We keep getting asked for an air-operated collet chuck that bolts to the front of a lathe spindle, rotary table or indexer. It's for small job shops doing second operations and bar work. They already own 16C collets, so it has to take those, with round bar up to 40 mm straight through and workpieces up to 5 kg. It should be dead-length: clamping mustn't shift the part lengthwise by more than 0.05 mm. The back of the spindle is taken by the bar feed, or can't be reached, so everything has to happen from the front. All the machine offers is two 6 mm air hoses on its fixed side, at 0.4 to 0.7 MPa. It has to keep its full grip with the spindle turning at up to 3,500 rpm.

At 0.4 MPa I want at least 20 kN of grip and a reliable release. If the air fails at speed, the work must stay held until the spindle stops. The collet taper should run within 0.025 mm TIR of the mounting register. Our adapters have a 150 mm spigot, 4.5 mm tall, and four M8 threads on a 164 mm circle, with the bolts put in from the front. Stay inside 210 mm diameter, 140 mm from the mounting face and 15 kg, because the small tables run out of room and one person lifts it on. Expect coolant and chips all day, and collet changes with the chuck on the machine.

We'd build about 400 a year. Works cost should land under €1,500, or the small shops will stay with hand closers. How it's made and who makes it is up to you.

**Design reasoning**

**What the taper asks of the air**

A 16C collet has a 10° taper a side. With greased steel at a friction of 0.1 (5.7°), the grip is the thrust divided by tan 15.7°, or 3.56 times the thrust. So 20 kN of grip needs 5.6 kN along the axis.

I can pull the collet back into a fixed taper or push a taper forward over a fixed collet. If I pull, bar that is 0.1 mm off size moves the part by 0.05 / tan 10° = 0.28 mm, and the brief allows 0.05. So the collet stays still, screwed by its tail into a seat, and a sleeve moves over it. At full thrust the collet's shank stretches by about 0.013 mm (11.5 kN on about 380 mm² over 87 mm), always in the same direction.

For air failure I want something that doesn't depend on a valve. A check valve traps air, but a slow leak then loses the grip unseen. Twelve coil springs behind the piston, 18 N/mm each, are compressed 8.55 mm when the collet is on its work: 12 × 18.2 × 8.55 = 1.9 kN. With no friction at all that holds 1.9 / tan 10°, just over 10 kN. With the greased taper resisting, about 24 kN stays.

The springs also work against release, and release sets the cylinder size. I estimate 2.0 kN to free a greased taper and 5.0 kN for a dry one, springs included.

**A cylinder inside the bolt circle**

The spindle's rear is taken, so the cylinder goes round the collet. A ring piston in a 150 mm bore, round a 70 mm sleeve tail, has 138 cm² to clamp: 5.5 kN at 0.4 MPa and 9.7 kN at 0.7. On the release side the sleeve is 62 mm, so there is 146 cm² and 5.9 kN at 0.4 MPa, about 5.4 after leakage. The bore can hardly grow: the 9 mm bolt holes on the 164 mm circle leave 2.5 mm of wall.

The alternative is two smaller pistons in tandem. Two of 118 mm give about the same area and leave more wall to the bolts, but the second piston, its stroke and a dividing wall add about 24 mm. The chuck would be 150 mm long against the 140 allowed. One large piston gives 126 mm and a 187 mm flange.

The stroke is 4 mm, between a ledge in the body and the back plate. The collet closes on its work with about 2.55 mm of it in hand. Two 8 mm pins in the piston slide in the back plate, so cutting torque can't turn piston and sleeve.

On the work the forces close on themselves: air and springs push the back plate rearward, and the collet's tail pulls it forward with the same 11.5 kN. The seat bears on a ledge of the plate, so its M4 screws don't carry that pull. With no work in the collet, the piston stops on the body and 11.0 kN tries to part body and plate. Without any help from the M8 mounting bolts, that is 2.7 kN on each of four M6 screws, 137 MPa on 20.1 mm².

**Getting air onto a turning nose**

The hoses stand still, so a collar rides on the nose on two ball bearings, and the air crosses from collar to nose. At 3,500 rpm the 84.8 mm surface runs at 15.5 m/s. A rubbing seal at that speed under 0.7 MPa would overheat and wear, so I use a gap of 0.017 mm a side and accept a leak.

The gap is as small as I dare. Bearing run-out takes 8 µm, the floating rear fit 2, grinding 2, and a nose 10 K warmer than the collar 5. That uses all 17. A wider gap is costly, as the leak grows with its cube. I estimate 90 to 230 l/min while clamped, which takes 5 to 12% of the air thrust with the valve half a metre away.

If body and collar were each ground to ±0.005 mm and mixed freely, the gap would run from 12 to 22 µm: touching at one end, twice the leak at the other. Tighter bands on both pieces would eat into the €1,500. Instead each collar is ground to suit its measured body, and the gap stays between 15.5 and 18.5 µm. The sleeve is fitted to its guide in the same way, with 0.012 mm of play.

The bearings carry only the collar. Workpiece and cutting loads go through the body and back plate to the spindle, so thin catalogue bearings do: 61816 in front and 61817 behind, class P5, with non-contact seals. The nose steps down towards the front, so neither ring is pressed over the other's seat. The lands step too, 84.8, 84.4 and 84 mm, so both bearings guide the collar before a land enters its bore. The front bearing locates the collar. The rear one floats, and a 300 N wave spring takes out the play.

Leaked air gathers in a groove at each end of the gap and leaves with any water through six vents, the lowest two pointing almost straight down. An M8 hole in the collar takes a stud that rests in a fork on the machine. The ports are G1/8 with push-in fittings.

Inside the nose there are no hoses, only ring grooves, and drillings in opposite pairs for balance. Clamp air passes through the nose wall and the sleeve to the rear of the piston. Release air runs round the sleeve, where its oil wets the guide, and on to the front of the piston.

**Setting and locking the collet**

The tail thread sets how far the collet closes, and a key in its keyway stops it from unscrewing. A radial screw in the back plate carries the key on a cross pin, with some float and a spring behind it. With the screw tight, the key rides on the thread and clicks in once a turn. Two turns out draws it clear.

A nose ring screwed into the cap keeps chips out and, with a collet that ends behind it, gives work a fixed face to seat on. It comes off for collet changes.

**Making 400 a year**

Every made piece except the springs is round, so they are turned from slugs, tube or bar. At this volume and cost I don't want dies or castings, and I accept the chips. The body, back plate, seat, piston, collar, cap and lock screw are 42CrMo4. The body is hardened along its guide and air lands, and those are ground with the bearing journals in one holding. The collar's air bores are lined with 1.5 mm of tin bronze, welded on before finish turning, and are ground with its bearing seats in the same way. The sleeve is 16MnCr5, case hardened ahead of its thread, because its taper and outside both wear. The nose ring and the labyrinth ring are stainless 303, and the key is O1.

**Assembly and service**

Plugs and O-rings go into the body, then the piston and sleeve as one unit, then the springs. These hold the back plate 6 mm off, and the M6 × 20 screws still reach far enough to draw it home. The rear bearing follows, then the collar with its front bearing, labyrinth ring and wave spring, then cap and fittings. The collet goes in with release air on, followed by the lock and the nose ring. A collet change repeats only these last steps, and the taper's groove is greased each time.

**Check against the brief**

- 16C collets, 40 mm bar: met with a 40 mm collet, as the passage behind and ahead of its grip is 42 mm or wider. The one fitted is bored for 6 mm bar.
- 5 kg work: not shown; 49 N at 0.25 m overhang is 12 N m, which bypasses the collar bearings but has to be held by the collet. It would bend a 6 mm shank at 580 MPa, so such work needs a larger collet, whose hold against tilting has to be worked out. A long overhang at speed is to be tested.
- Lengthwise shift under 0.05 mm: to be tested; 0.013 mm from the shank, plus the seat's flex and any play in the tail thread. These two may take 0.037 between them; the flex has to be calculated and the thread's play given a limit.
- Front access: met, with the lock screw reached from the side at the rim.
- Two 6 mm hoses: open. The machine must add a 5/2 valve, a 5 µm filter, an oiler, a pressure switch and the fork, which the brief doesn't offer, so the buyer must say whether it can. The springs can't hold against release air, so the valve has to be one with two coils and a detent, which keeps its position when its current fails, and the machine must feed the release coil only while the spindle stands.
- 3,500 rpm: to be tested. If every error adds up to 17 µm, a gap of 15.5 µm touches, and each chuck needs balancing. The collar's air bores are lined with bronze, so that a touch wears the lining instead of seizing steel on steel. A run at the smallest gap has to prove it, and the lining adds to the works cost. The gap allows 2 µm of offset for grinding, 1 µm a piece, and inspection zones of 0.009 mm would pass at least 4.5 on body and collar each. So lands, air bores and rear bearing seats are held true to the front seats within 0.001 mm, which leaves a land or bore at most 0.9 µm off the line through its two seats. Full grip at speed is open too: three 180 g leaves, centred about 16 mm out, pull outward with 1.2 kN, which can leave 23 of the 24 kN expected at 0.4 MPa. Grip has to be measured turning.
- 20 kN at 0.4 MPa: to be tested. I expect about 24 kN with a greased taper, before the leaves' own spring force. With 1.5 m of hose the leak costs 13 to 23% of the air thrust.
- Release at 0.4 MPa: to be tested; 5.4 kN against 5.0 for a dry taper is thin, so greasing matters and the valve must sit close.
- Hold on air failure: to be tested; about 24 kN expected, 10 without friction.
- Taper within 0.025 mm TIR: to be tested. I expect 0.02 with plate and body each ground true to 0.005. Inspection zones of 0.009 would allow more: 0.018 on the plate, with one each for register and spigot, and 0.009 on the body. They would let through 0.02 + 0.013 + 0.004 = 0.037, so run-out is held to 0.005 from register to spigot and from the body's 150 mm bore to its guide, at the price of slower grinding. The other 0.01 is the sleeve's, and its drawing still needs a run-out limit from outside to taper.
- Adapter: met, a 150 H6 recess 5 mm deep and four holes on 164 mm.
- Envelope: met, 187 mm diameter and 126 mm long, up to 127 with the collet's setting. The hoses leave radially and need room beyond that. Their fittings end 73 mm from the axis, which leaves 32 mm inside the 210 mm circle; a tube that can't turn in that needs elbow fittings.
- 15 kg: met, 13.5 kg.
- Coolant and chips: to be tested.
- Collet change on the machine: met, as two turns draw the key to 25 mm from the axis, clear of the shank's 24, and the collet unscrews forward.
- €1,500: not costed. Turning from stock, catalogue bearings and matched grinding serve it. The bronze lining and the slower grinding work against it, so both belong in the costing.

Two trade-offs remain. A body and its collar can't be swapped singly. And the collet sets only in whole turns of 1.75 mm, so at the worst setting it opens just 0.2 mm beyond the bar.

design.py (build123d, millimetres) builds the pieces and their assembly, and ends with product, the parts list, where each made piece names the folder of its shop programs. Part 1 of 2:

FILE: design.py
"""Pneumatic rotary dead-length chuck for 16C collets.

A ring piston in the flange pushes a tapered sleeve forward over the fixed collet. Air comes in
through a collar that stands still on two ball bearings; springs keep the grip when air is lost.
"""
import math

from build123d import *


# Names that start with X_ are stations along the spindle axis, from the mounting face, with the
# sleeve at its front stop. Each made piece has its axis on Z and its rear or inner end at z = 0.

# Chamfers
BREAK = 0.3  # small edges, and the mouths of tapped and reamed holes
EDGE = 0.5  # edges and lead-ins of fits
RIM_EDGE = 0.8  # outer rims and thread starts
LEAD = 1.0  # lead-ins for O-rings
DRILL_POINT = 118
PILOT_PLAY = 0.1  # on diameter, where a turned pilot centres a piece

# Flange and mounting
FLANGE_D = 187
WAIST_D = 185.6  # relief between the two ground lands of the rim
X_BODY = 18
X_LAND = 42.5
X_FLANGE = 53
BOLTS = 4
BOLT_CIRCLE = 164
BOLT_HOLE_D = 9  # ISO 273 clearance for M8
BOLT_SINK_D, BOLT_SINK_DEPTH, BOLT_SINK_EDGE, BOLT_HOLE_EDGE = 15, 9, 1.4, 0.8
REGISTER_D, REGISTER_DEPTH = 150, 5  # H6 recess for the spindle adapter, whose bore must clear the collet's tail
STROKE = 4

CYLINDER_D = 150
SPIGOT_D = CYLINDER_D + 0.01  # a light press, so that the body has no play on the plate that carries the register
X_PLATE_FACE = 24  # rear stop
X_LEDGE = 39  # front stop
LEDGE_D = 140
X_FLOOR = 43
PLATE_BOSS_D, X_PLATE_BOSS = 92, 26
PLATE_SCREWS, PLATE_SCREW_CIRCLE, PLATE_SCREW_ANGLE = 4, 168, 45
PLATE_SCREW_L = 20
DOWEL_D, DOWEL_L, DOWEL_ANGLE = 6, 16, 20  # clocks the back plate on the body
DOWEL_PRESS, DOWEL_SLIP = 0.02, 0.1  # one hole is reamed so much under, its mate drilled so much over
DOWEL_DEPTH = DOWEL_L / 2 + 0.5
REAM_STOCK, REAM_ROOM = 0.2, 1  # the drill is so much smaller, and goes so much deeper

# Piston
PISTON_D = CYLINDER_D - 0.3  # the sleeve guides it: only its O-ring touches the cylinder
X_PISTON = X_PLATE_FACE + STROKE
PISTON_LAND_D = 136  # the rear face is relieved inside this, so that air gets behind it
PISTON_STEP_D, PISTON_RECESS_D = LEDGE_D - 2, PLATE_BOSS_D + 2
X_PISTON_FIELD = X_PISTON + 1
X_PISTON_HUB = 32.5
X_PISTON_FRONT = X_FLOOR - 1
HUB_THREAD_D, HUB_PITCH = 65, 1.5
HUB_BORE_D = HUB_THREAD_D + 0.2
PINS, PIN_CIRCLE, PIN_ANGLE = 2, 124, 45  # keep the piston from turning
PIN_D, PIN_L, PIN_SEAT, PIN_PRESS = 8, 20, 8, 0.03
PIN_SOCKET_D, PIN_SOCKET_DEPTH = 8.2, 12

# Clamping springs: 18 N/mm each, 1.9 kN in all on the work and 2.2 kN at the rear stop
SPRINGS, SPRING_CIRCLE = 12, 114
SPRING_D, SPRING_WIRE, SPRING_COILS, SPRING_FREE = 16, 2.2, 5, 34
POCKET_D = 16.5
X_SPRING, X_SPRING_END = 9, 37
SPRING_L = X_SPRING_END - X_SPRING
SHEAR_MODULUS = 81500
SPRING_RATE = SHEAR_MODULUS * SPRING_WIRE ** 4 / (8 * SPRING_COILS * (SPRING_D - SPRING_WIRE) ** 3)

# 16C collet standard: back bearing 1.889 in, 10 degrees a side, thread 1.870 in x 1.75 mm, 110 long
SHANK_D = 47.98
TAPER = 10
TAIL_THREAD_D, TAIL_PITCH, TAIL_THREAD_L = 47.5, 1.75, 19
HEAD_D = 56.4  # 57.3 on the work; empty, the sleeve closes it 0.9 further
COLLET_BORE_D = 42
KEYWAY_W, KEYWAY_R, KEYWAY_L = 4.8, 22.4, 32
COLLET_L = 110
X_COLLET = 8
X_SHOULDER = X_COLLET + COLLET_L  # the face of a plain collet, level with the cap's
X_HEAD = X_SHOULDER - 1
X_JAW_ROOT = 55
X_THROAT = 104
SLIT_END_D = 5

# This collet has an extended nose and is bored for 6 mm bar. Plain 16C collets, up to 40 mm round, end at the
# shoulder. A collet is set at the click of the key that brings its shoulder nearest to the cap's face: it then
# grips with 2.5 +- 0.9 mm of stroke in hand. Set a turn short, it keeps the nose ring from seating.
JAWS = 3
SLIT_W = 0.9
COLLET_NOSE_D, X_COLLET_NOSE = 40.2, 121.5
COLLET_TIP_D, X_COLLET_TIP = 11.5, 126
GRIP_D, BAR_D = 5.1, 6

# Closing sleeve. It runs in the hardened guide alone, and clamping swells its mouth by about as much
# as its play. With 0.005 each for grinding plate and body, the taper runs within 0.02 TIR of the register.
GUIDE_D = 62
SLEEVE_D = GUIDE_D - 0.012  # ground to suit the measured guide, like a valve spool
X_SLEEVE, X_SLEEVE_END = 20, 115.5
SLEEVE_NOSE_D, X_SLEEVE_NOSE = 58.4, 110.6  # reaches into the nose ring, to back the collet's head
SLEEVE_LEAD_D, SLEEVE_LEAD_L = 60.6, 1.3  # leads it through the O-rings
TAIL_BORE_D = 70
TAIL_D = TAIL_BORE_D - 0.2  # only its O-ring touches the back plate
TAIL_RECESS_D, X_TAIL_RECESS = 61, 23
SLEEVE_BORE_D, X_SLEEVE_BORE = SHANK_D + 0.02, 44  # on the 16C back bearing, within the hardened length
SLEEVE_ENTRY_D = 48.6
SLEEVE_RELIEF_D, X_SLEEVE_RELIEF = 49.6, 57  # room for the leaves to open
GREASE_GROOVE = (53.8, 105, 2)  # in the taper, filled at each collet change: floor, station, width

# Nose ring: a chip guard that passes 40 mm bar. It is screwed into the cap, so work that seats on it keeps its
# length. For short work in a plain collet it is left off.
RING_D, X_RING_FACE, RING_EDGE = 62, 123, 2.8
RING_BORE_D, RING_BORE_EDGE = 42.4, 1
RING_PITCH, X_RING, X_RING_THREAD = 1, 112, 117.5  # M62 x 1, tightened with 10 N m on the cap's lip
RING_SKIRT_BORE, X_RING_LIP = SLEEVE_NOSE_D + 0.4, X_SHOULDER + 1
SPANNER_HOLE_D, SPANNER_HOLE_DEPTH, X_SPANNER_HOLE = 4, 5, 120.2  # for a pin spanner; it also drains the ring

# Collet seat and lock. The lock screw is tightened on its head, and carries the insert on a cross pin with some
# float. A spring pushes the insert in with 24 N, against 13 N of pull at 3,500 rpm: it rides on the collet's thread until
# its parallel key clicks into the keyway. Slackening the screw draws the key out.
LOCK_ANGLE, X_LOCK = 105, 10.5
LOCK_SINK_D, LOCK_SINK_DEPTH, LOCK_SINK_EDGE = 11, 7, 0.7
LOCK_HEAD_D, LOCK_HEAD_H, LOCK_KEY, LOCK_KEY_DEPTH = 10, 5, 4, 3
LOCK_TURNS = 2  # out, to free the collet
LOCK_SOCKET, CHIP_ROOM = LOCK_KEY + 0.05, 0.5
LOCK_THREAD_L, LOCK_NECK_D, LOCK_NECK_W = 8.5, 6.2, 2
LOCK_STEM_D, LOCK_TIP_D, LOCK_CENTRE_D = 6.2, 3.5, 1.6
LOCK_PIN_D, LOCK_PIN_L, LOCK_PIN_INSET = 1.5, 6, 3
INSERT_D, INSERT_L, INSERT_HEAD_D, INSERT_HEAD_H = KEYWAY_W - 0.15, 17.5, 6.4, 11
INSERT_TIP_R = KEYWAY_R + 0.1
INSERT_SOCKET_D, INSERT_SOCKET_DEPTH = LOCK_TIP_D + 0.2, 8.5
INSERT_EYE_D, INSERT_EYE_INSET = 3.2, 4  # the cross pin floats in it
INSERT_FLOAT = INSERT_EYE_D - LOCK_PIN_D
KEY_SPRING_D, KEY_SPRING_WIRE, KEY_SPRING_COILS, KEY_SPRING_FREE, KEY_SPRING_L = 5.8, 0.8, 7, 17, 12
INSERT_BORE_D, INSERT_HOLE_D, INSERT_STEP_R = 6.6, KEYWAY_W, 28.5  # in the seat
SEAT_BORE_D, X_SEAT, X_SEAT_FACE = 90, 5.5, 15.5
SEAT_D = SEAT_BORE_D - 0.02
SEAT_BOSS_D, X_SEAT_BOSS = 59, 18.5
SEAT_SCREWS, SEAT_SCREW_CIRCLE, SEAT_SCREW_ANGLE, SEAT_SCREW_L = 4, 80, LOCK_ANGLE - 45, 10
SEAT_DOWEL_D, SEAT_DOWEL_L, SEAT_DOWEL_DEPTH = 4, 10, 5.5  # lines the seat up with the lock screw
SEAT_DOWEL_ANGLE = LOCK_ANGLE + 180
BALANCE_D, BALANCE_DEPTH = 9, 11.5  # in the mounting face, against the lock screw's hole

# Nose and bearings. The nose steps down, so that no bearing is pressed over another face. The front
# bearing locates the collar; the rear one floats in it, and a wave spring takes the play out of both.
# ISO 15 sizes 61817 and 61816: bore, outside, width, corner, outside of the inner ring, bore of the outer ring, ball
REAR_BEARING = (85, 110, 13, 1, 93, 102, 7.1)
FRONT_BEARING = (80, 100, 10, 0.6, 86, 94.5, 5.6)
REAR_JOURNAL_D, JOURNAL_D = REAR_BEARING[0] + 0.01, FRONT_BEARING[0] + 0.01  # k5
REAR_SEAT_D, BEARING_SEAT_D = REAR_BEARING[1] + 0.005, FRONT_BEARING[1] - 0.01  # ground to suit the ring; M5
ABUTMENT_D = 91
X_REAR_BEARING, X_FRONT_BEARING = 54.5, 99
X_WAVE, X_BEARING_END = X_REAR_BEARING + REAR_BEARING[2], X_FRONT_BEARING + FRONT_BEARING[2]
X_NOSE = 111
WAVE_D, WAVE_BORE_D, WAVE_T, WAVES = 109, 102, 0.6, 7
WAVE_H, WAVE_FREE = 1.5, 3.5  # 300 N as fitted

# Air transfer. A narrow gap seals without rubbing, on three lands of the nose that are ground with its
# journals. The gap of 17 um a side takes 8 of bearing run-out (P5), 2 of the floating fit, 2 of grinding, and 5 for
# a nose 10 K warmer than the collar. Clamped, it leaks about 90 to 230 l/min at 0.4 to 0.7 MPa. The lands step down
# under the air grooves, so that both bearings guide the collar before a land enters its bore.
AIR_GAP = 0.017
LAND_DS = (84.8, 84.4, 84)
AIR_BORE_DS = [d + 2 * AIR_GAP for d in LAND_DS]
X_AIR_BORE, X_AIR_BORE_END = X_WAVE + WAVE_H, X_FRONT_BEARING - 0.4
X_CLAMP_AIR, X_RELEASE_AIR = 80, 89.5
AIR_GROOVE_D, AIR_GROOVE_W = 94, 1.6
AIR_GROOVES = [(AIR_GROOVE_D, x - AIR_GROOVE_W / 2, AIR_GROOVE_W) for x in (X_CLAMP_AIR, X_RELEASE_AIR)]
AIR_HOLE_D = 3

# Bands of the close fits, under and over the drawn diameter. The collar is ground to suit its measured body and rear
# bearing, as the sleeve is to its guide: each comes within 0.003 of the drawn play
RUNNING_BAND, JOURNAL_BAND, SEAT_BAND = (-0.005, 0.005), (-0.007, 0.002), (-0.01, 0)
SPIGOT_BAND, LIP_BAND = (-0.006, 0.006), (-0.015, 0.015)
# Zones at inspection. On body and collar they are taken from the front bearing seat. The rear seat and the lands have
# 0.001 each, so that no land is more than 0.002 out of true to either seat; guide and cylinder share 0.005. The
# plate's spigot is taken from its register
COAXIAL = 0.001
GUIDE_ZONE, CYLINDER_ZONE, SPIGOT_ZONE = 0.002, 0.003, 0.005

# The leak gathers in a relief groove at each end and leaves by vents in the underside, with its water and dirt;
# a guard land keeps it out of the bearing
RELIEF_D, RELIEF_W, GUARD_W = 96, 1.5, 0.9
RELIEF_GROOVES = [(RELIEF_D, x, RELIEF_W) for x in (X_AIR_BORE + GUARD_W, X_AIR_BORE_END - GUARD_W - RELIEF_W)]
VENT_D, VENT_FLOOR_R, VENT_ANGLES = 4, 45, (155, 200, 245)
X_VENTS = (X_AIR_BORE + GUARD_W + VENT_D / 2, X_AIR_BORE_END - GUARD_W - VENT_D / 2)

# Ducts in the nose. Clamp and release air each run round the sleeve in a groove, and their oil mist wets the guide
DUCTS = 2  # in opposite pairs, for balance
DUCT_CIRCLE, CLAMP_DUCT_ANGLE, RELEASE_DUCT_ANGLE, RELEASE_FEED_ANGLE = 74, 0, 90, 45
RELEASE_DUCT_D, RELEASE_DUCT_DEPTH = 5, 48
SLEEVE_DUCT_CIRCLE = 55
X_SLEEVE_INLET, X_SLEEVE_OUTLET = 53.5, 30.4
TRANSFER_D, X_TRANSFER, TRANSFER_W = 64.5, 48.7, 6.5
OIL_GROOVE_W = 4
X_OIL_GROOVE = X_RELEASE_AIR - OIL_GROOVE_W / 2
SCALLOP_D, SCALLOP_W = 20, 3  # open the ducts into these grooves
X_SCALLOP, X_OIL_SCALLOP = 51, X_RELEASE_AIR - SCALLOP_W / 2
PLUG_SUNK = 0.2

# O-ring grooves after ISO 3601-2: diameter of the floor, station of the rear flank, width
CORD, RIM_CORD = 2, 3
GROOVE_W, RIM_GROOVE_W = 2.65, 4
GUIDE_GROOVES = [(GUIDE_D + 3.3, x, GROOVE_W) for x in (44.7, 57, 101.5)]
TAIL_GROOVE = (TAIL_D + 3.3, 21.6, GROOVE_W)
SPIGOT_GROOVE = (CYLINDER_D - 3, 19.5, GROOVE_W)
RIM_GROOVE = (CYLINDER_D - 5, 31.5, RIM_GROOVE_W)
HUB_GROOVE = (GUIDE_D, X_PISTON_HUB, GROOVE_W)
X_HUB_THREAD = X_PISTON_HUB + 3

# Collar, labyrinth ring and ports
COLLAR_D = 118
COLLAR_WAIST_D = 117.6
X_COLLAR, X_COLLAR_LAND, X_COLLAR_END = 55.5, 65.5, 104
LIP_D, LIP_BORE_D, X_LIP_END, LIP_EDGE = 114.5, 109.5, 106.3, 1.2
COLLAR_SKIRT_D, X_COLLAR_SKIRT = 115, X_FLANGE + 0.5  # closes the gap to the flange
COLLAR_NOSE_D = 105  # seats the front bearing over its whole width, inside the cap's skirt
LIP_PRESS, LIP_HOLE_D = 0.08, COLLAR_NOSE_D + 0.6
LIP_SEAT_D, X_LIP = LIP_D - LIP_PRESS, 102
PORT_FEED_D, PORT_FEED_R, X_PORT_FEED = 4, 44.5, 81.3  # from the floor of a port into its groove
PORTS = [(0, 83.5, X_PORT_FEED), (23, 91, X_RELEASE_AIR)]  # angle, station, station of its feed
STAY_ANGLE, X_STAY = 270, 85  # M8 hole for a stud that lies in a fork on the host, and keeps the collar from turning
PORT_FACE_D, PORT_FACE_R = 13.5, 58
PORT_THREAD_D, PORT_PITCH, PORT_CORE_D = 9.728, 0.907, 8.8  # G1/8 after ISO 228
PORT_TAP_DEPTH, PORT_DEPTH = 5.6, 7

# Push-in fitting for 6 mm tube
SEAL_D, SEAL_T = 13, 0.8
FITTING_BASE_D, FITTING_BASE_H = 12, 2
FITTING_GROOVE = (11.2, 0.8, 0.4)  # floor, height, width
FITTING_HEX, FITTING_HEX_H = 12, 3
FITTING_D, FITTING_H = 11, 10.8
BUTTON_D, BUTTON_NECK_D, BUTTON_H, FITTING_TOP = 9.8, 9, 1.6, 14.4
TUBE_D = 6
FITTING_THREAD_L, FITTING_BORE_D = 5, 4

# Cap
CAP_D, X_CAP, X_CAP_EDGE = 108.5, 104.5, 111.7
CAP_FACE_D, X_CAP_FACE = 89.5, 118
CAP_BORE_D = RING_D + 0.4
CAP_SCREWS, CAP_SCREW_CIRCLE = 4, 72  # in line with the bolt holes
CAP_SINK_DEPTH, CAP_SINK_EDGE = 4.1, 0.9
CAP_SCREW_L = 8
CAP_PILOT_D = FRONT_BEARING[0] + PILOT_PLAY  # on the end of the nose
CAP_SKIRT_BORE = COLLAR_NOSE_D + 0.8
CAP_HUB_D, CAP_RELIEF = 85.8, 0.5  # the hub backs the pressed inner ring, and the relief clears the outer one
RING_RELIEF = (RING_D + 0.2, X_RING, 1.5)  # of the nose ring's thread: floor, station, width

# ISO 4762 screws by thread: pitch, clearance hole, counterbore and its depth, head, key
PITCH = {4: 0.7, 5: 0.8, 6: 1.0, 8: 1.25}
CLEARANCE = {4: 4.5, 6: 6.6}
COUNTERBORE = {4: (7.6, 4.5), 6: (11, 7)}
SCREW_HEAD = {4: (7, 3), 6: (10, 5)}
CAP_TAP = (4, 6.5, 8.5)  # thread, tapped depth, drilled depth
PLATE_TAP = (6, 11, 13.5)
SEAT_TAP = (4, 6, 7.5)
LOCK_TAP = (8, 20.5, 49.5)
STAY_TAP = (8, 8, 10)
PLUG_TAP = (4, 5.5, 31.5)  # in the sleeve; the tap drill goes on as the air duct
DUCT_TAP = (5, 6.5, 38.5)  # the same in the body

BODY_TURN, COLLAR_TURN, SLIT_TURN, RING_TURN = 5, 27, 33, 245


def taper_station(d):
    """Station at which the 16C taper has the diameter d."""
    return X_HEAD + (d - HEAD_D) / 2 / math.tan(math.radians(TAPER))


def core_diameter(d, pitch):
    """Bore of a nut before its thread is cut."""
    return d - pitch


def point_length(d):
    """Length of a twist drill's point."""
    return d / 2 / math.tan(math.radians(DRILL_POINT / 2))


def half_section(origin, *corners):
    """Points (radius, z) from corners (diameter, station, chamfer), which run forward along the outside and back through the bore."""
    places = [Vector(corner[0] / 2, corner[1] - origin) for corner in corners]
    points = []
    for before, here, after, corner in zip(places[-1:] + places, places, places[1:] + places[:1], corners):
        cut = [here + (other - here).normalized() * corner[2] for other in (before, after)] if len(corner) > 2 else [here]
        points += [(point.X, point.Y) for point in cut]
    return points


BODY_SECTION = half_section(
    X_BODY,
    (WAIST_D, X_BODY, EDGE), (WAIST_D, X_LAND), (FLANGE_D, X_LAND), (FLANGE_D, X_FLANGE, RIM_EDGE),
    (ABUTMENT_D, X_FLANGE), (ABUTMENT_D, X_REAR_BEARING, BREAK), (REAR_JOURNAL_D, X_REAR_BEARING), (REAR_JOURNAL_D, X_WAVE),
    (LAND_DS[0], X_WAVE + EDGE), (LAND_DS[0], X_CLAMP_AIR - EDGE), (LAND_DS[1], X_CLAMP_AIR + EDGE), (LAND_DS[1], X_RELEASE_AIR - EDGE),
    (LAND_DS[2], X_RELEASE_AIR + EDGE), (LAND_DS[2], X_FRONT_BEARING, BREAK),
    (JOURNAL_D, X_FRONT_BEARING), (JOURNAL_D, X_NOSE, EDGE), (GUIDE_D, X_NOSE, EDGE), (GUIDE_D, X_FLOOR, EDGE),
    (LEDGE_D, X_FLOOR), (LEDGE_D, X_LEDGE, EDGE), (CYLINDER_D, X_LEDGE), (CYLINDER_D, X_BODY, LEAD))

PLATE_SECTION = half_section(
    0,
    (FLANGE_D, 0, RIM_EDGE), (FLANGE_D, X_BODY, EDGE), (SPIGOT_D, X_BODY), (SPIGOT_D, X_PLATE_FACE, EDGE),
    (PLATE_BOSS_D, X_PLATE_FACE), (PLATE_BOSS_D, X_PLATE_BOSS, EDGE), (TAIL_BORE_D, X_PLATE_BOSS, LEAD),
    (TAIL_BORE_D, X_SEAT_FACE, EDGE), (SEAT_BORE_D, X_SEAT_FACE), (SEAT_BORE_D, REGISTER_DEPTH, EDGE),
    (REGISTER_D, REGISTER_DEPTH), (REGISTER_D, 0, EDGE))

SEAT_SECTION = half_section(
    X_SEAT,
    (SEAT_D, X_SEAT, EDGE), (SEAT_D, X_SEAT_FACE, RIM_EDGE), (SEAT_BOSS_D, X_SEAT_FACE), (SEAT_BOSS_D, X_SEAT_BOSS, EDGE),
    (TAIL_THREAD_D, X_SEAT_BOSS, EDGE), (TAIL_THREAD_D, X_SEAT, BREAK))

PISTON_SECTION = half_section(
    X_PISTON,
    (PISTON_D, X_PISTON, EDGE), (PISTON_D, X_LEDGE, LEAD), (PISTON_STEP_D, X_LEDGE), (PISTON_STEP_D, X_PISTON_FRONT, EDGE),
    (HUB_THREAD_D, X_PISTON_FRONT, BREAK), (HUB_THREAD_D, X_HUB_THREAD), (HUB_BORE_D, X_HUB_THREAD),
    (HUB_BORE_D, X_PISTON_HUB, EDGE), (PISTON_RECESS_D, X_PISTON_HUB), (PISTON_RECESS_D, X_PISTON_FIELD, EDGE),
    (PISTON_LAND_D, X_PISTON_FIELD), (PISTON_LAND_D, X_PISTON))

TAPER_MOUTH_D = HEAD_D + 2 * (X_SLEEVE_END - X_HEAD) * math.tan(math.radians(TAPER))
SLEEVE_SECTION = half_section(
    X_SLEEVE,
    (TAIL_D, X_SLEEVE, RIM_EDGE), (TAIL_D, X_PISTON_HUB, BREAK), (HUB_THREAD_D, X_PISTON_HUB), (HUB_THREAD_D, X_PISTON_FRONT, RIM_EDGE),
    (SLEEVE_D, X_PISTON_FRONT), (SLEEVE_D, X_SLEEVE_NOSE - SLEEVE_LEAD_L), (SLEEVE_LEAD_D, X_SLEEVE_NOSE), (SLEEVE_NOSE_D, X_SLEEVE_NOSE),
    (SLEEVE_NOSE_D, X_SLEEVE_END, BREAK), (TAPER_MOUTH_D, X_SLEEVE_END, BREAK),
    (SLEEVE_RELIEF_D, taper_station(SLEEVE_RELIEF_D)), (SLEEVE_RELIEF_D, X_SLEEVE_RELIEF + 2), (SLEEVE_BORE_D, X_SLEEVE_RELIEF),
    (SLEEVE_BORE_D, X_SLEEVE_BORE), (SLEEVE_ENTRY_D, X_SLEEVE_BORE - 1),
    (SLEEVE_ENTRY_D, X_TAIL_RECESS, BREAK), (TAIL_RECESS_D, X_TAIL_RECESS), (TAIL_RECESS_D, X_SLEEVE, EDGE))

NOSE_RING_SECTION = half_section(
    X_RING,
    (RING_D, X_RING, EDGE), (RING_D, X_RING_FACE, RING_EDGE), (RING_BORE_D, X_RING_FACE, RING_BORE_EDGE), (RING_BORE_D, X_RING_LIP, BREAK),
    (RING_SKIRT_BORE, X_RING_LIP), (RING_SKIRT_BORE, X_RING, BREAK))

COLLAR_SECTION = half_section(
    X_COLLAR_SKIRT,
    (COLLAR_SKIRT_D, X_COLLAR_SKIRT, BREAK), (COLLAR_SKIRT_D, X_COLLAR), (COLLAR_D, X_COLLAR, RIM_EDGE), (COLLAR_D, X_COLLAR_LAND),
    (COLLAR_WAIST_D, X_COLLAR_LAND + 0.2), (COLLAR_WAIST_D, X_COLLAR_END, RIM_EDGE), (COLLAR_NOSE_D, X_COLLAR_END), (COLLAR_NOSE_D, X_BEARING_END, BREAK),
    (BEARING_SEAT_D, X_BEARING_END, EDGE), (BEARING_SEAT_D, X_FRONT_BEARING), (FRONT_BEARING[5], X_FRONT_BEARING), (FRONT_BEARING[5], X_AIR_BORE_END),
    (AIR_BORE_DS[2], X_AIR_BORE_END), (AIR_BORE_DS[2], X_RELEASE_AIR + EDGE), (AIR_BORE_DS[1], X_RELEASE_AIR - EDGE),
    (AIR_BORE_DS[1], X_CLAMP_AIR + EDGE), (AIR_BORE_DS[0], X_CLAMP_AIR - EDGE), (AIR_BORE_DS[0], X_AIR_BORE, BREAK),
    (REAR_SEAT_D, X_AIR_BORE), (REAR_SEAT_D, X_COLLAR_SKIRT, EDGE))

LIP_SECTION = half_section(
    X_LIP,
    (LIP_D, X_LIP, EDGE), (LIP_D, X_LIP_END, LIP_EDGE), (LIP_BORE_D, X_LIP_END, BREAK), (LIP_BORE_D, X_COLLAR_END),
    (LIP_HOLE_D, X_COLLAR_END, BREAK), (LIP_HOLE_D, X_LIP, BREAK))

CAP_SECTION = half_section(
    X_CAP,
    (CAP_D, X_CAP, BREAK), (CAP_D, X_CAP_EDGE), (CAP_FACE_D, X_CAP_FACE), (CAP_BORE_D, X_CAP_FACE), (RING_D, X_RING_THREAD), (RING_D, X_RING),
    (RING_SKIRT_BORE, X_RING), (RING_SKIRT_BORE, X_NOSE, BREAK), (CAP_PILOT_D, X_NOSE), (CAP_PILOT_D, X_BEARING_END, BREAK),
    (CAP_SKIRT_BORE, X_BEARING_END), (CAP_SKIRT_BORE, X_CAP, BREAK))

# The lock screw and its insert lie along a radius: their stations are distances from the spindle axis.
# The head's underside is a cone that seats on the drilled floor of its hole.
INSERT_BACK_R = INSERT_TIP_R + INSERT_L
LOCK_PIN_R = INSERT_BACK_R - INSERT_EYE_INSET + INSERT_FLOAT / 2
LOCK_TIP_R = LOCK_PIN_R - LOCK_PIN_INSET
LOCK_STEM_R = INSERT_BACK_R + KEY_SPRING_L
LOCK_HEAD_R = FLANGE_D / 2 - LOCK_SINK_DEPTH - point_length(LOCK_SINK_D - LOCK_HEAD_D)
LOCK_TOP_R = LOCK_HEAD_R + LOCK_HEAD_H
LOCK_SEAT_R = LOCK_HEAD_R - point_length(LOCK_HEAD_D - LOCK_TAP[0])
LOCK_NECK_R = LOCK_SEAT_R - LOCK_NECK_W
LOCK_THREAD_R = LOCK_NECK_R - LOCK_THREAD_L
LOCK_SCREW_SECTION = half_section(
    LOCK_TIP_R,
    (0, LOCK_TIP_R), (LOCK_TIP_D, LOCK_TIP_R, BREAK), (LOCK_TIP_D, LOCK_STEM_R), (LOCK_STEM_D, LOCK_STEM_R, 0.2),
    (LOCK_STEM_D, LOCK_THREAD_R - 1), (LOCK_TAP[0], LOCK_THREAD_R), (LOCK_TAP[0], LOCK_SEAT_R),
    (LOCK_HEAD_D, LOCK_HEAD_R), (LOCK_HEAD_D, LOCK_TOP_R, EDGE), (0, LOCK_TOP_R))

INSERT_SECTION = half_section(
    INSERT_TIP_R,
    (0, INSERT_TIP_R), (INSERT_D, INSERT_TIP_R, 0.1), (INSERT_D, INSERT_BACK_R - INSERT_HEAD_H),
    (INSERT_HEAD_D, INSERT_BACK_R - INSERT_HEAD_H, BREAK), (INSERT_HEAD_D, INSERT_BACK_R), (0, INSERT_BACK_R))

UPRIGHT = (Align.CENTER, Align.CENTER, Align.MIN)
HANGING = (Align.CENTER, Align.CENTER, Align.MAX)


def outline(points):
    """A half section, to be revolved about Z."""
    with BuildSketch(Plane.XZ) as sketch:
        Polygon(*points, align=None)
    return sketch.sketch


def groove(origin, floor_d, station, width, surface_d):
    """The section of a ring groove, from its floor out through the surface that it is cut in."""
    mouth_d = surface_d + math.copysign(2, surface_d - floor_d)
    inner, outer = sorted((floor_d, mouth_d))
    return outline(half_section(origin, (outer, station), (outer, station + width), (inner, station + width), (inner, station)))


def bore_tool(*steps, edge=0.0, flat=False):
    """The room of a stepped hole that goes down from z = 0. Steps are (diameter, depth); each ends in a drill's point unless flat."""
    with BuildPart() as hole:
        for d, depth in steps:
            Cylinder(d / 2, depth, align=HANGING)
            if not flat:
                with Locations((0, 0, -depth)):
                    Cone(0, d / 2, point_length(d), align=HANGING)
        if edge:
            Cone(steps[0][0] / 2, steps[0][0] / 2 + edge, edge, align=HANGING)
    return hole.part


def tapped_hole(thread, tapped, drilled):
    """A blind tapped hole, the thread at its major diameter."""
    return bore_tool((thread, tapped), edge=BREAK, flat=True) + bore_tool((core_diameter(thread, PITCH[thread]), drilled))


def reamed_hole(d, press, depth):
    """A blind hole that grips a dowel of diameter d."""
    return bore_tool((d - press, depth), edge=BREAK, flat=True) + bore_tool((d - REAM_STOCK, depth + REAM_ROOM))


def screw_sink(thread, depth):
    """Counterbore and clearance hole for a cap screw."""
    return bore_tool(COUNTERBORE[thread], (CLEARANCE[thread], depth), flat=True)


def on_circle(circle_d, count, angle, z, rear=False):
    """Places on a pitch circle in a face at z, with their Z out of that face."""
    return [Rot(0, 0, angle + 360 * k / count) * Pos(circle_d / 2, 0, z) * Rot(180 * rear, 0, 0) for k in range(count)]


def on_rim(radius, count, angle, z):
    """Places round a cylinder at z, with their Z pointing outward."""
    return [Rot(0, 0, angle + 360 * k / count) * Pos(radius, 0, z) * Rot(0, 90, 0) for k in range(count)]


def make_body():
    z_floor, z_nose = X_FLOOR - X_BODY, X_NOSE - X_BODY
    with BuildPart() as body:
        revolve(outline(BODY_SECTION), Axis.Z)
        for seal in GUIDE_GROOVES:
            revolve(groove(X_BODY, *seal, GUIDE_D), Axis.Z, mode=Mode.SUBTRACT)
        for station, width in ((X_TRANSFER, TRANSFER_W), (X_OIL_GROOVE, OIL_GROOVE_W)):
            revolve(groove(X_BODY, TRANSFER_D, station, width, GUIDE_D), Axis.Z, mode=Mode.SUBTRACT)
        with Locations(on_circle(BOLT_CIRCLE, BOLTS, 0, X_FLANGE - X_BODY)):
            add(bore_tool((BOLT_SINK_D, BOLT_SINK_DEPTH), edge=BOLT_SINK_EDGE, flat=True), mode=Mode.SUBTRACT)
            with Locations((0, 0, -BOLT_SINK_DEPTH)):
                add(bore_tool((BOLT_HOLE_D, X_FLANGE), edge=BOLT_HOLE_EDGE, flat=True), mode=Mode.SUBTRACT)
        with Locations(on_circle(PLATE_SCREW_CIRCLE, PLATE_SCREWS, PLATE_SCREW_ANGLE, 0, rear=True)):
            add(tapped_hole(*PLATE_TAP), mode=Mode.SUBTRACT)
        with Locations(on_circle(PLATE_SCREW_CIRCLE, 1, DOWEL_ANGLE, 0, rear=True)):
            add(reamed_hole(DOWEL_D, DOWEL_PRESS, DOWEL_DEPTH), mode=Mode.SUBTRACT)
        with Locations(on_circle(CAP_SCREW_CIRCLE, CAP_SCREWS, 0, z_nose)):
            add(tapped_hole(*CAP_TAP), mode=Mode.SUBTRACT)
        # Clamp air: from the nose into two ducts, plugged at the cylinder's floor, and on into the transfer groove
        with Locations(on_rim(LAND_DS[0] / 2, DUCTS, CLAMP_DUCT_ANGLE, X_CLAMP_AIR - X_BODY)):
            add(bore_tool((AIR_HOLE_D, (LAND_DS[0] - DUCT_CIRCLE) / 2)), mode=Mode.SUBTRACT)
        with Locations(on_circle(DUCT_CIRCLE, DUCTS, CLAMP_DUCT_ANGLE, z_floor, rear=True)):
            add(tapped_hole(*DUCT_TAP), mode=Mode.SUBTRACT)
        with Locations(on_circle(DUCT_CIRCLE - SCALLOP_D, DUCTS, CLAMP_DUCT_ANGLE, X_SCALLOP - X_BODY)):
            Cylinder(SCALLOP_D / 2, SCALLOP_W, align=UPRIGHT, mode=Mode.SUBTRACT)
        # Release air: through the nose's wall, along the oil groove, and down two ducts into the cylinder
        with Locations(on_rim(LAND_DS[1] / 2, DUCTS, RELEASE_FEED_ANGLE, X_RELEASE_AIR - X_BODY)):
            add(bore_tool((AIR_HOLE_D, (LAND_DS[1] - GUIDE_D) / 2)), mode=Mode.SUBTRACT)
        with Locations(on_circle(DUCT_CIRCLE, DUCTS, RELEASE_DUCT_ANGLE, z_floor, rear=True)):
            add(bore_tool((RELEASE_DUCT_D, RELEASE_DUCT_DEPTH), edge=BREAK), mode=Mode.SUBTRACT)
        with Locations(on_circle(DUCT_CIRCLE - SCALLOP_D, DUCTS, RELEASE_DUCT_ANGLE, X_OIL_SCALLOP - X_BODY)):
            Cylinder(SCALLOP_D / 2, SCALLOP_W, align=UPRIGHT, mode=Mode.SUBTRACT)
    return body.part


def make_back_plate():
    with BuildPart() as plate:
        revolve(outline(PLATE_SECTION), Axis.Z)
        revolve(groove(0, *SPIGOT_GROOVE, SPIGOT_D), Axis.Z, mode=Mode.SUBTRACT)
        revolve(groove(0, *TAIL_GROOVE, TAIL_BORE_D), Axis.Z, mode=Mode.SUBTRACT)
        with PolarLocations(BOLT_CIRCLE / 2, BOLTS):
            Hole(BOLT_HOLE_D / 2)
        with Locations(on_circle(PLATE_SCREW_CIRCLE, PLATE_SCREWS, PLATE_SCREW_ANGLE, 0, rear=True)):
            add(screw_sink(6, X_BODY), mode=Mode.SUBTRACT)
        with Locations(on_circle(PLATE_SCREW_CIRCLE, 1, DOWEL_ANGLE, X_BODY)):
            add(bore_tool((DOWEL_D + DOWEL_SLIP, DOWEL_DEPTH), edge=BREAK), mode=Mode.SUBTRACT)
        with Locations(on_circle(SPRING_CIRCLE, SPRINGS, 0, X_PLATE_FACE)):
            add(bore_tool((POCKET_D, X_PLATE_FACE - X_SPRING), edge=EDGE, flat=True), mode=Mode.SUBTRACT)
        with Locations(on_circle(PIN_CIRCLE, PINS, PIN_ANGLE, X_PLATE_FACE)):
            add(bore_tool((PIN_SOCKET_D, PIN_SOCKET_DEPTH), edge=EDGE), mode=Mode.SUBTRACT)
        with Locations(on_circle(SEAT_SCREW_CIRCLE, SEAT_SCREWS, SEAT_SCREW_ANGLE, X_SEAT_FACE, rear=True)):
            add(tapped_hole(*SEAT_TAP), mode=Mode.SUBTRACT)
        with Locations(on_circle(SEAT_SCREW_CIRCLE, 1, SEAT_DOWEL_ANGLE, X_SEAT_FACE, rear=True)):
            add(reamed_hole(SEAT_DOWEL_D, DOWEL_PRESS, SEAT_DOWEL_DEPTH), mode=Mode.SUBTRACT)
        with Locations(on_rim(FLANGE_D / 2, 1, LOCK_ANGLE, X_LOCK)):
            add(bore_tool((LOCK_SINK_D, LOCK_SINK_DEPTH), edge=LOCK_SINK_EDGE), mode=Mode.SUBTRACT)
            add(tapped_hole(*LOCK_TAP), mode=Mode.SUBTRACT)
        with Locations(on_circle(PLATE_SCREW_CIRCLE, 1, LOCK_ANGLE + 180, 0, rear=True)):
            add(bore_tool((BALANCE_D, BALANCE_DEPTH), edge=BREAK), mode=Mode.SUBTRACT)
    return plate.part


def make_collet_seat():
    rim = SEAT_D / 2
    with BuildPart() as seat:
        revolve(outline(SEAT_SECTION), Axis.Z)
        with Locations(on_circle(SEAT_SCREW_CIRCLE, SEAT_SCREWS, SEAT_SCREW_ANGLE - LOCK_ANGLE, 0, rear=True)):
            add(screw_sink(4, X_SEAT_FACE - X_SEAT), mode=Mode.SUBTRACT)
        with Locations(on_circle(SEAT_SCREW_CIRCLE, 1, SEAT_DOWEL_ANGLE - LOCK_ANGLE, X_SEAT_FACE - X_SEAT)):
            add(bore_tool((SEAT_DOWEL_D + DOWEL_SLIP, SEAT_DOWEL_DEPTH), edge=BREAK), mode=Mode.SUBTRACT)
        with Locations(on_rim(rim, 1, 0, X_LOCK - X_SEAT)):
            add(bore_tool((INSERT_BORE_D, rim - INSERT_STEP_R), (INSERT_HOLE_D, rim - KEYWAY_R)), mode=Mode.SUBTRACT)
    return seat.part


def make_piston():
    z_field = X_PISTON_FIELD - X_PISTON
    with BuildPart() as piston:
        revolve(outline(PISTON_SECTION), Axis.Z)
        revolve(groove(X_PISTON, *RIM_GROOVE, PISTON_D), Axis.Z, mode=Mode.SUBTRACT)
        with Locations(on_circle(SPRING_CIRCLE, SPRINGS, 0, z_field, rear=True)):
            add(bore_tool((POCKET_D, X_SPRING_END - X_PISTON_FIELD), edge=EDGE, flat=True), mode=Mode.SUBTRACT)
        with Locations(on_circle(PIN_CIRCLE, PINS, PIN_ANGLE, z_field, rear=True)):
            add(reamed_hole(PIN_D, PIN_PRESS, PIN_SEAT), mode=Mode.SUBTRACT)
    return piston.part


def make_sleeve():
    with BuildPart() as sleeve:
        revolve(outline(SLEEVE_SECTION), Axis.Z)
        revolve(groove(X_SLEEVE, *HUB_GROOVE, HUB_THREAD_D), Axis.Z, mode=Mode.SUBTRACT)
        revolve(groove(X_SLEEVE, *GREASE_GROOVE, SLEEVE_RELIEF_D), Axis.Z, mode=Mode.SUBTRACT)
        # Clamp air passes under the piston through two plugged ducts
        with Locations(on_circle(SLEEVE_DUCT_CIRCLE, DUCTS, 0, X_TAIL_RECESS - X_SLEEVE, rear=True)):
            add(tapped_hole(*PLUG_TAP), mode=Mode.SUBTRACT)
        for d, station in ((SLEEVE_D, X_SLEEVE_INLET), (TAIL_D, X_SLEEVE_OUTLET)):
            with Locations(on_rim(d / 2, DUCTS, 0, station - X_SLEEVE)):
                add(bore_tool((AIR_HOLE_D, (d - SLEEVE_DUCT_CIRCLE) / 2), edge=BREAK), mode=Mode.SUBTRACT)
    return sleeve.part


def make_nose_ring():
    with BuildPart() as ring:
        revolve(outline(NOSE_RING_SECTION), Axis.Z)
        with Locations(on_rim(RING_D / 2, 1, 0, X_SPANNER_HOLE - X_RING)):
            add(bore_tool((SPANNER_HOLE_D, SPANNER_HOLE_DEPTH), flat=True), mode=Mode.SUBTRACT)
    return ring.part


def make_collar():
    origin, rim = X_COLLAR_SKIRT, COLLAR_WAIST_D / 2
    lip_seat = half_section(
        origin, (LIP_SEAT_D, X_LIP), (LIP_SEAT_D, X_COLLAR_END - BREAK), (LIP_SEAT_D + 2 * BREAK, X_COLLAR_END),
        (COLLAR_NOSE_D, X_COLLAR_END), (COLLAR_NOSE_D, X_LIP))
    with BuildPart() as collar:
        revolve(outline(COLLAR_SECTION), Axis.Z)
        revolve(outline(lip_seat), Axis.Z, mode=Mode.SUBTRACT)
        for channel in AIR_GROOVES + RELIEF_GROOVES:
            revolve(groove(origin, *channel, AIR_BORE_DS[2]), Axis.Z, mode=Mode.SUBTRACT)
        for angle, station, feed in PORTS:
            with Locations(on_rim(PORT_FACE_R, 1, angle, station - origin)):
                Cylinder(PORT_FACE_D / 2, 2, align=UPRIGHT, mode=Mode.SUBTRACT)
                add(bore_tool((PORT_THREAD_D, PORT_TAP_DEPTH), (PORT_CORE_D, PORT_DEPTH), flat=True), mode=Mode.SUBTRACT)
            with Locations(on_rim(PORT_FACE_R, 1, angle, feed - origin)):
                add(bore_tool((PORT_FEED_D, PORT_FACE_R - PORT_FEED_R), flat=True), mode=Mode.SUBTRACT)
        with Locations([on_rim(rim, 1, angle, station - origin)[0] for angle in VENT_ANGLES for station in X_VENTS]):
            add(bore_tool((VENT_D, rim - VENT_FLOOR_R)), mode=Mode.SUBTRACT)
        with Locations(on_rim(rim, 1, STAY_ANGLE, X_STAY - origin)):
            add(tapped_hole(*STAY_TAP), mode=Mode.SUBTRACT)
    return collar.part


def make_labyrinth_ring():
    with BuildPart() as ring:
        revolve(outline(LIP_SECTION), Axis.Z)
    return ring.part


def make_cap():
    floor = X_BEARING_END + CAP_RELIEF
    relief = half_section(X_CAP, (CAP_SKIRT_BORE, X_BEARING_END), (CAP_SKIRT_BORE, floor), (CAP_HUB_D, floor), (CAP_HUB_D, X_BEARING_END))
    sink = bore_tool((COUNTERBORE[4][0], CAP_SINK_DEPTH), (CLEARANCE[4], X_CAP_FACE - X_NOSE), edge=CAP_SINK_EDGE, flat=True)
    with BuildPart() as cap:
        revolve(outline(CAP_SECTION), Axis.Z)
        revolve(outline(relief), Axis.Z, mode=Mode.SUBTRACT)
        revolve(groove(X_CAP, *RING_RELIEF, RING_D), Axis.Z, mode=Mode.SUBTRACT)
        with Locations(on_circle(CAP_SCREW_CIRCLE, CAP_SCREWS, 0, X_CAP_FACE - X_CAP)):
            add(sink, mode=Mode.SUBTRACT)
    return cap.part


def hexagon(across_flats, z):
    """The sketch of a hexagon at height z."""
    with BuildSketch(Plane.XY.offset(z)) as sketch:
        RegularPolygon(across_flats / 2, 6, major_radius=False)
    return sketch.sketch


def make_lock_screw():
    top = LOCK_TOP_R - LOCK_TIP_R
    with BuildPart() as screw:
        revolve(outline(LOCK_SCREW_SECTION), Axis.Z)
        revolve(groove(LOCK_TIP_R, LOCK_NECK_D, LOCK_NECK_R, LOCK_NECK_W, LOCK_TAP[0]), Axis.Z, mode=Mode.SUBTRACT)
        with Locations((0, 0, top)):
            add(bore_tool((LOCK_KEY, LOCK_KEY_DEPTH + CHIP_ROOM)), mode=Mode.SUBTRACT)
        extrude(hexagon(LOCK_SOCKET, top), amount=-LOCK_KEY_DEPTH, mode=Mode.SUBTRACT)
        Cone(LOCK_CENTRE_D / 2, 0, LOCK_CENTRE_D / 2 / math.tan(math.radians(30)), align=UPRIGHT, mode=Mode.SUBTRACT)
        with Locations(on_rim(0, 1, 0, LOCK_PIN_INSET)):
            Hole(LOCK_PIN_D / 2)
    return screw.part


def make_lock_insert():
    with BuildPart() as insert:
        revolve(outline(INSERT_SECTION), Axis.Z)
        with Locations((0, 0, INSERT_L)):
            add(bore_tool((INSERT_SOCKET_D, INSERT_SOCKET_DEPTH)), mode=Mode.SUBTRACT)
        with Locations(on_rim(0, 1, 0, INSERT_L - INSERT_EYE_INSET)):
            Hole(INSERT_EYE_D / 2)
    return insert.part


def make_spring():
    with BuildPart() as spring:
        Cylinder(SPRING_D / 2, SPRING_L, align=UPRIGHT)
        Hole(SPRING_D / 2 - SPRING_WIRE)
    return spring.part


def make_key_spring():
    with BuildPart() as spring:
        Cylinder(KEY_SPRING_D / 2, KEY_SPRING_L, align=UPRIGHT)
        Hole(KEY_SPRING_D / 2 - KEY_SPRING_WIRE)
    return spring.part


def make_wave_spring():
    """The wave washer at its fitted height."""
    turns = [2 * math.pi * k / (8 * WAVES) for k in range(8 * WAVES)]
    edges = [Edge.make_spline([Vector(d / 2 * math.cos(t), d / 2 * math.sin(t), (WAVE_H - WAVE_T) * (1 - math.cos(WAVES * t)) / 2) for t in turns],
                              periodic=True) for d in (WAVE_BORE_D, WAVE_D)]
    with BuildPart() as spring:
        add(Solid.extrude(Face.make_surface_from_curves(*edges), (0, 0, WAVE_T)))
    return spring.part


def make_collet():
    """The collet's threaded shank, up to where its three leaves spring from it."""
    thread_end = X_COLLET + TAIL_THREAD_L
    section = half_section(
        X_COLLET,
        (TAIL_THREAD_D, X_COLLET, 1), (TAIL_THREAD_D, thread_end), (SHANK_D, thread_end + 1), (SHANK_D, X_JAW_ROOT),
        (COLLET_BORE_D, X_JAW_ROOT), (COLLET_BORE_D, X_COLLET, EDGE))
    with BuildPart() as shank:
        revolve(outline(section), Axis.Z)
        with Locations(Rot(0, 0, BODY_TURN + LOCK_ANGLE - SLIT_TURN) * Pos(KEYWAY_R, 0, 0)):
            Box(SHANK_D / 2, KEYWAY_W, KEYWAY_L, align=(Align.MIN, Align.CENTER, Align.MIN), mode=Mode.SUBTRACT)
        with Locations(on_rim(SHANK_D / 2, JAWS, 0, X_JAW_ROOT - X_COLLET)):
            Hole(SLIT_END_D / 2, SHANK_D / 4)
    return shank.part

def make_collet_jaw():
    """One of the collet's three spring leaves, with its part of the head and the nose."""
    span = 360 / JAWS
    section = half_section(
        X_JAW_ROOT,
        (SHANK_D, X_JAW_ROOT), (SHANK_D, taper_station(SHANK_D)), (HEAD_D, X_HEAD), (HEAD_D - 2, X_SHOULDER), (COLLET_NOSE_D, X_SHOULDER),
        (COLLET_NOSE_D, X_COLLET_NOSE), (COLLET_TIP_D, X_COLLET_TIP), (GRIP_D, X_COLLET_TIP, BREAK), (GRIP_D, X_THROAT),
        (COLLET_BORE_D, taper_station(SHANK_D)), (COLLET_BORE_D, X_JAW_ROOT))
    with BuildPart() as jaw:
        revolve(outline(section), Axis.Z, span)
        with PolarLocations(0, 2, 0, span, endpoint=True):
            Box(HEAD_D, SLIT_W, X_COLLET_TIP, align=(Align.MIN, Align.CENTER, Align.MIN), mode=Mode.SUBTRACT)
        with Locations(on_rim(SHANK_D / 2, JAWS, 0, 0)):
            Hole(SLIT_END_D / 2, SHANK_D / 4)
    return jaw.part


def make_inner_ring(bearing):
    bore, d, width, corner, shoulder, _, ball = bearing
    section = half_section(0, (shoulder, 0), (shoulder, width), (bore, width, corner), (bore, 0, corner))
    with BuildPart() as ring:
        revolve(outline(section), Axis.Z)
        with Locations((0, 0, width / 2)):
            Torus((bore + d) / 4, ball / 2 + 0.05, mode=Mode.SUBTRACT)
    return ring.part


def make_outer_ring(bearing):
    """The outer ring with the room that its balls and seals take."""
    shaft, d, width, corner, shoulder, bore, ball = bearing
    seal, gap = 0.6, shoulder + 0.1
    section = half_section(
        0, (d, 0, corner), (d, width, corner), (bore, width), (bore, width - seal), (gap, width - seal), (gap, seal), (bore, seal), (bore, 0))
    with BuildPart() as ring:
        revolve(outline(section), Axis.Z)
        with Locations((0, 0, width / 2)):
            Torus((shaft + d) / 4, ball / 2)
    return ring.part


def make_fitting():
    button = FITTING_TOP - BUTTON_H
    corners = FITTING_HEX / math.cos(math.radians(30))
    section = half_section(
        0,
        (PORT_THREAD_D, -FITTING_THREAD_L, EDGE), (PORT_THREAD_D, 0), (FITTING_BASE_D, 0, BREAK), (FITTING_BASE_D, FITTING_BASE_H, BREAK),
        (FITTING_D, FITTING_BASE_H), (FITTING_D, FITTING_H, 0.4), (BUTTON_NECK_D, FITTING_H), (BUTTON_NECK_D, button),
        (BUTTON_D, button, 0.2), (BUTTON_D, FITTING_TOP, 0.4), (TUBE_D, FITTING_TOP, BREAK), (TUBE_D, 0),
        (FITTING_BORE_D, 0), (FITTING_BORE_D, -FITTING_THREAD_L))
    crown = half_section(
        0, (corners, FITTING_BASE_H, RIM_EDGE), (corners, FITTING_BASE_H + FITTING_HEX_H, RIM_EDGE),
        (TUBE_D + 2, FITTING_BASE_H + FITTING_HEX_H), (TUBE_D + 2, FITTING_BASE_H))
    with BuildPart() as fitting:
        extrude(hexagon(FITTING_HEX, FITTING_BASE_H), amount=FITTING_HEX_H)
        revolve(outline(crown), Axis.Z, mode=Mode.INTERSECT)
        revolve(outline(section), Axis.Z)
        revolve(groove(0, *FITTING_GROOVE, FITTING_BASE_D), Axis.Z, mode=Mode.SUBTRACT)
    return fitting.part


def make_fitting_seal():
    with BuildPart() as seal:
        Cylinder(SEAL_D / 2, SEAL_T, align=UPRIGHT)
        Hole(PORT_THREAD_D / 2 + 0.05)
    return seal.part


def make_o_ring(bore, cord):
    with BuildPart() as ring:
        Torus((bore + cord) / 2, cord / 2)
    return ring.part


def make_cap_screw(thread, length):
    head, key = SCREW_HEAD[thread]
    section = half_section(
        0, (0, -length), (thread, -length, 0.1 * thread), (thread, 0), (head, 0), (head, thread, 0.1 * thread), (0, thread))
    with BuildPart() as screw:
        revolve(outline(section), Axis.Z)
        extrude(hexagon(key, thread), amount=-0.55 * thread, mode=Mode.SUBTRACT)
    return screw.part


def make_plug(thread):
    """A set screw as long as it is thick."""
    with BuildPart() as plug:
        revolve(outline(half_section(0, (0, -thread), (thread, -thread, 0.12 * thread), (thread, 0), (0, 0))), Axis.Z)
        extrude(hexagon(thread / 2, 0), amount=-0.39 * thread, mode=Mode.SUBTRACT)
    return plug.part


def make_dowel(d, length):
    with BuildPart() as dowel:
        Cylinder(d / 2, length, align=UPRIGHT)
        chamfer(dowel.edges().filter_by(GeomType.CIRCLE), d / 10)
    return dowel.part


def at(station, turn=BODY_TURN):
    """A place on the spindle axis, which lies along X."""
    return Location(Plane((station, 0, FLANGE_D / 2), x_dir=(0, 0, 1), z_dir=(1, 0, 0))) * Rot(0, 0, turn)


def in_groove(seal):
    return at(seal[1] + seal[2] / 2)


def xyz(place):
    return [round(v, 3) for v in place.position]


def outward(turn):
    """The direction of the radius at that turn."""
    return [0, round(-math.sin(math.radians(turn)), 5), round(math.cos(math.radians(turn)), 5)]


def copies(name, count):
    return [f"{name}-{k + 1}" for k in range(count)]


def threaded(male, d, pitch, start, end):
    return {"male": male, "d": d, "pitch": pitch, "from": [0, 0, start], "to": [0, 0, end]}


def banded(origin, d, start, end, band, grooves=(), **words):
    """The tolerance of a round face between two stations, on each land that its grooves leave."""
    flanks = sorted(x + side for _, x, width in grooves for side in (0, width) if start < x + side < end)
    middles = [(rear + front) / 2 for rear, front in zip([start, *flanks], [*flanks, end])]
    return [{"at": [0, round(-d / 2, 4), round(middle - origin, 3)], "size": band, **words}
            for middle in middles if not any(x < middle < x + width for _, x, width in grooves)]


if __name__ == "__main__":
    chuck = at(0)
    lock = on_rim(0, 1, LOCK_ANGLE, X_LOCK)[0]
    ports = [at(0, COLLAR_TURN) * on_rim(PORT_FACE_R, 1, angle, station)[0] for angle, station, _ in PORTS]
    jaw_turns = [SLIT_TURN + 360 / JAWS * k for k in range(JAWS)]
    spring_seats = [chuck * place for place in on_circle(SPRING_CIRCLE, SPRINGS, 0, X_SPRING)]
    duct_plugs = on_circle(DUCT_CIRCLE, DUCTS, CLAMP_DUCT_ANGLE, X_FLOOR + PLUG_SUNK, rear=True)
    sleeve_plugs = on_circle(SLEEVE_DUCT_CIRCLE, DUCTS, 0, X_TAIL_RECESS + PLUG_SUNK, rear=True)
    plate_screws = on_circle(PLATE_SCREW_CIRCLE, PLATE_SCREWS, PLATE_SCREW_ANGLE, COUNTERBORE[6][1], rear=True)
    seat_screws = on_circle(SEAT_SCREW_CIRCLE, SEAT_SCREWS, SEAT_SCREW_ANGLE, X_SEAT + COUNTERBORE[4][1], rear=True)
    cap_screws = on_circle(CAP_SCREW_CIRCLE, CAP_SCREWS, 0, X_CAP_FACE - CAP_SINK_DEPTH)
    guide_pins = on_circle(PIN_CIRCLE, PINS, PIN_ANGLE, X_PISTON_FIELD + PIN_SEAT - PIN_L)
    dowel = on_circle(PLATE_SCREW_CIRCLE, 1, DOWEL_ANGLE, X_BODY - DOWEL_L / 2)[0]
    seat_dowel = on_circle(SEAT_SCREW_CIRCLE, 1, SEAT_DOWEL_ANGLE, X_SEAT_FACE - SEAT_DOWEL_L / 2)[0]
    key_spring_seat = chuck * lock * Pos(0, 0, INSERT_BACK_R)
    lock_pin = chuck * lock * on_rim(-LOCK_PIN_L / 2, 1, 0, LOCK_PIN_R)[0]
    spring, jaw, fitting = make_spring(), make_collet_jaw(), make_fitting()

    assembly = Compound(children=[
        at(X_COLLAR_SKIRT, COLLAR_TURN) * make_collar(),  # Collar-1
        at(X_LIP, COLLAR_TURN) * make_labyrinth_ring(),  # Labyrinth ring-1
        *[port * make_fitting_seal() for port in ports],  # Fitting seal
        *[port * Pos(0, 0, SEAL_T) * fitting for port in ports],  # Fitting
        at(X_FRONT_BEARING) * make_outer_ring(FRONT_BEARING),  # Bearing outer ring-1
        at(X_FRONT_BEARING) * make_inner_ring(FRONT_BEARING),  # Bearing inner ring-1
        at(X_REAR_BEARING) * make_outer_ring(REAR_BEARING),  # Rear bearing outer ring-1
        at(X_REAR_BEARING) * make_inner_ring(REAR_BEARING),  # Rear bearing inner ring-1
        at(X_WAVE) * make_wave_spring(),  # Wave spring-1
        at(X_BODY) * make_body(),  # Body-1
        chuck * make_back_plate(),  # Back plate-1
        at(X_SEAT, BODY_TURN + LOCK_ANGLE) * make_collet_seat(),  # Collet seat-1
        at(X_CAP) * make_cap(),  # Cap-1
        at(X_PISTON) * make_piston(),  # Piston-1
        at(X_SLEEVE) * make_sleeve(),  # Sleeve-1
        at(X_RING, RING_TURN) * make_nose_ring(),  # Nose ring-1
        at(X_COLLET, SLIT_TURN) * make_collet(),  # Collet-1
        *[at(X_JAW_ROOT, turn) * jaw for turn in jaw_turns],  # Collet jaw
        chuck * lock * Pos(0, 0, INSERT_TIP_R) * make_lock_insert(),  # Lock insert-1
        chuck * lock * Pos(0, 0, LOCK_TIP_R) * make_lock_screw(),  # Lock screw-1
        key_spring_seat * make_key_spring(),  # Key spring-1
        lock_pin * make_dowel(LOCK_PIN_D, LOCK_PIN_L),  # Lock pin-1
        *[seat * spring for seat in spring_seats],  # Spring
        *[chuck * place * make_dowel(PIN_D, PIN_L) for place in guide_pins],  # Guide pin
        chuck * dowel * make_dowel(DOWEL_D, DOWEL_L),  # Dowel-1
        chuck * seat_dowel * make_dowel(SEAT_DOWEL_D, SEAT_DOWEL_L),  # Seat dowel-1
        *[chuck * place * make_plug(PLUG_TAP[0]) for place in sleeve_plugs],  # Plug
        *[chuck * place * make_plug(DUCT_TAP[0]) for place in duct_plugs],  # Duct plug
        *[chuck * place * make_cap_screw(6, PLATE_SCREW_L) for place in plate_screws],  # Plate screw
        *[chuck * place * make_cap_screw(4, SEAT_SCREW_L) for place in seat_screws],  # Seat screw
        *[chuck * place * make_cap_screw(4, CAP_SCREW_L) for place in cap_screws],  # Cap screw
        *[in_groove(seal) * make_o_ring(GUIDE_D, CORD) for seal in (*GUIDE_GROOVES, HUB_GROOVE)],  # Sleeve O-ring
        in_groove(TAIL_GROOVE) * make_o_ring(TAIL_BORE_D, CORD),  # Tail O-ring-1
        in_groove(SPIGOT_GROOVE) * make_o_ring(SPIGOT_GROOVE[0], CORD),  # Plate O-ring-1
        in_groove(RIM_GROOVE) * make_o_ring(RIM_GROOVE[0], RIM_CORD),  # Piston O-ring-1
    ])

    ALLOY = "alloy steel 42CrMo4"
    COLLET = f"16C spring collet with extended nose, {BAR_D} mm round"
    BEARING = "deep groove ball bearing 61816-2RZ/P5 C3, 80 x 100 x 10"
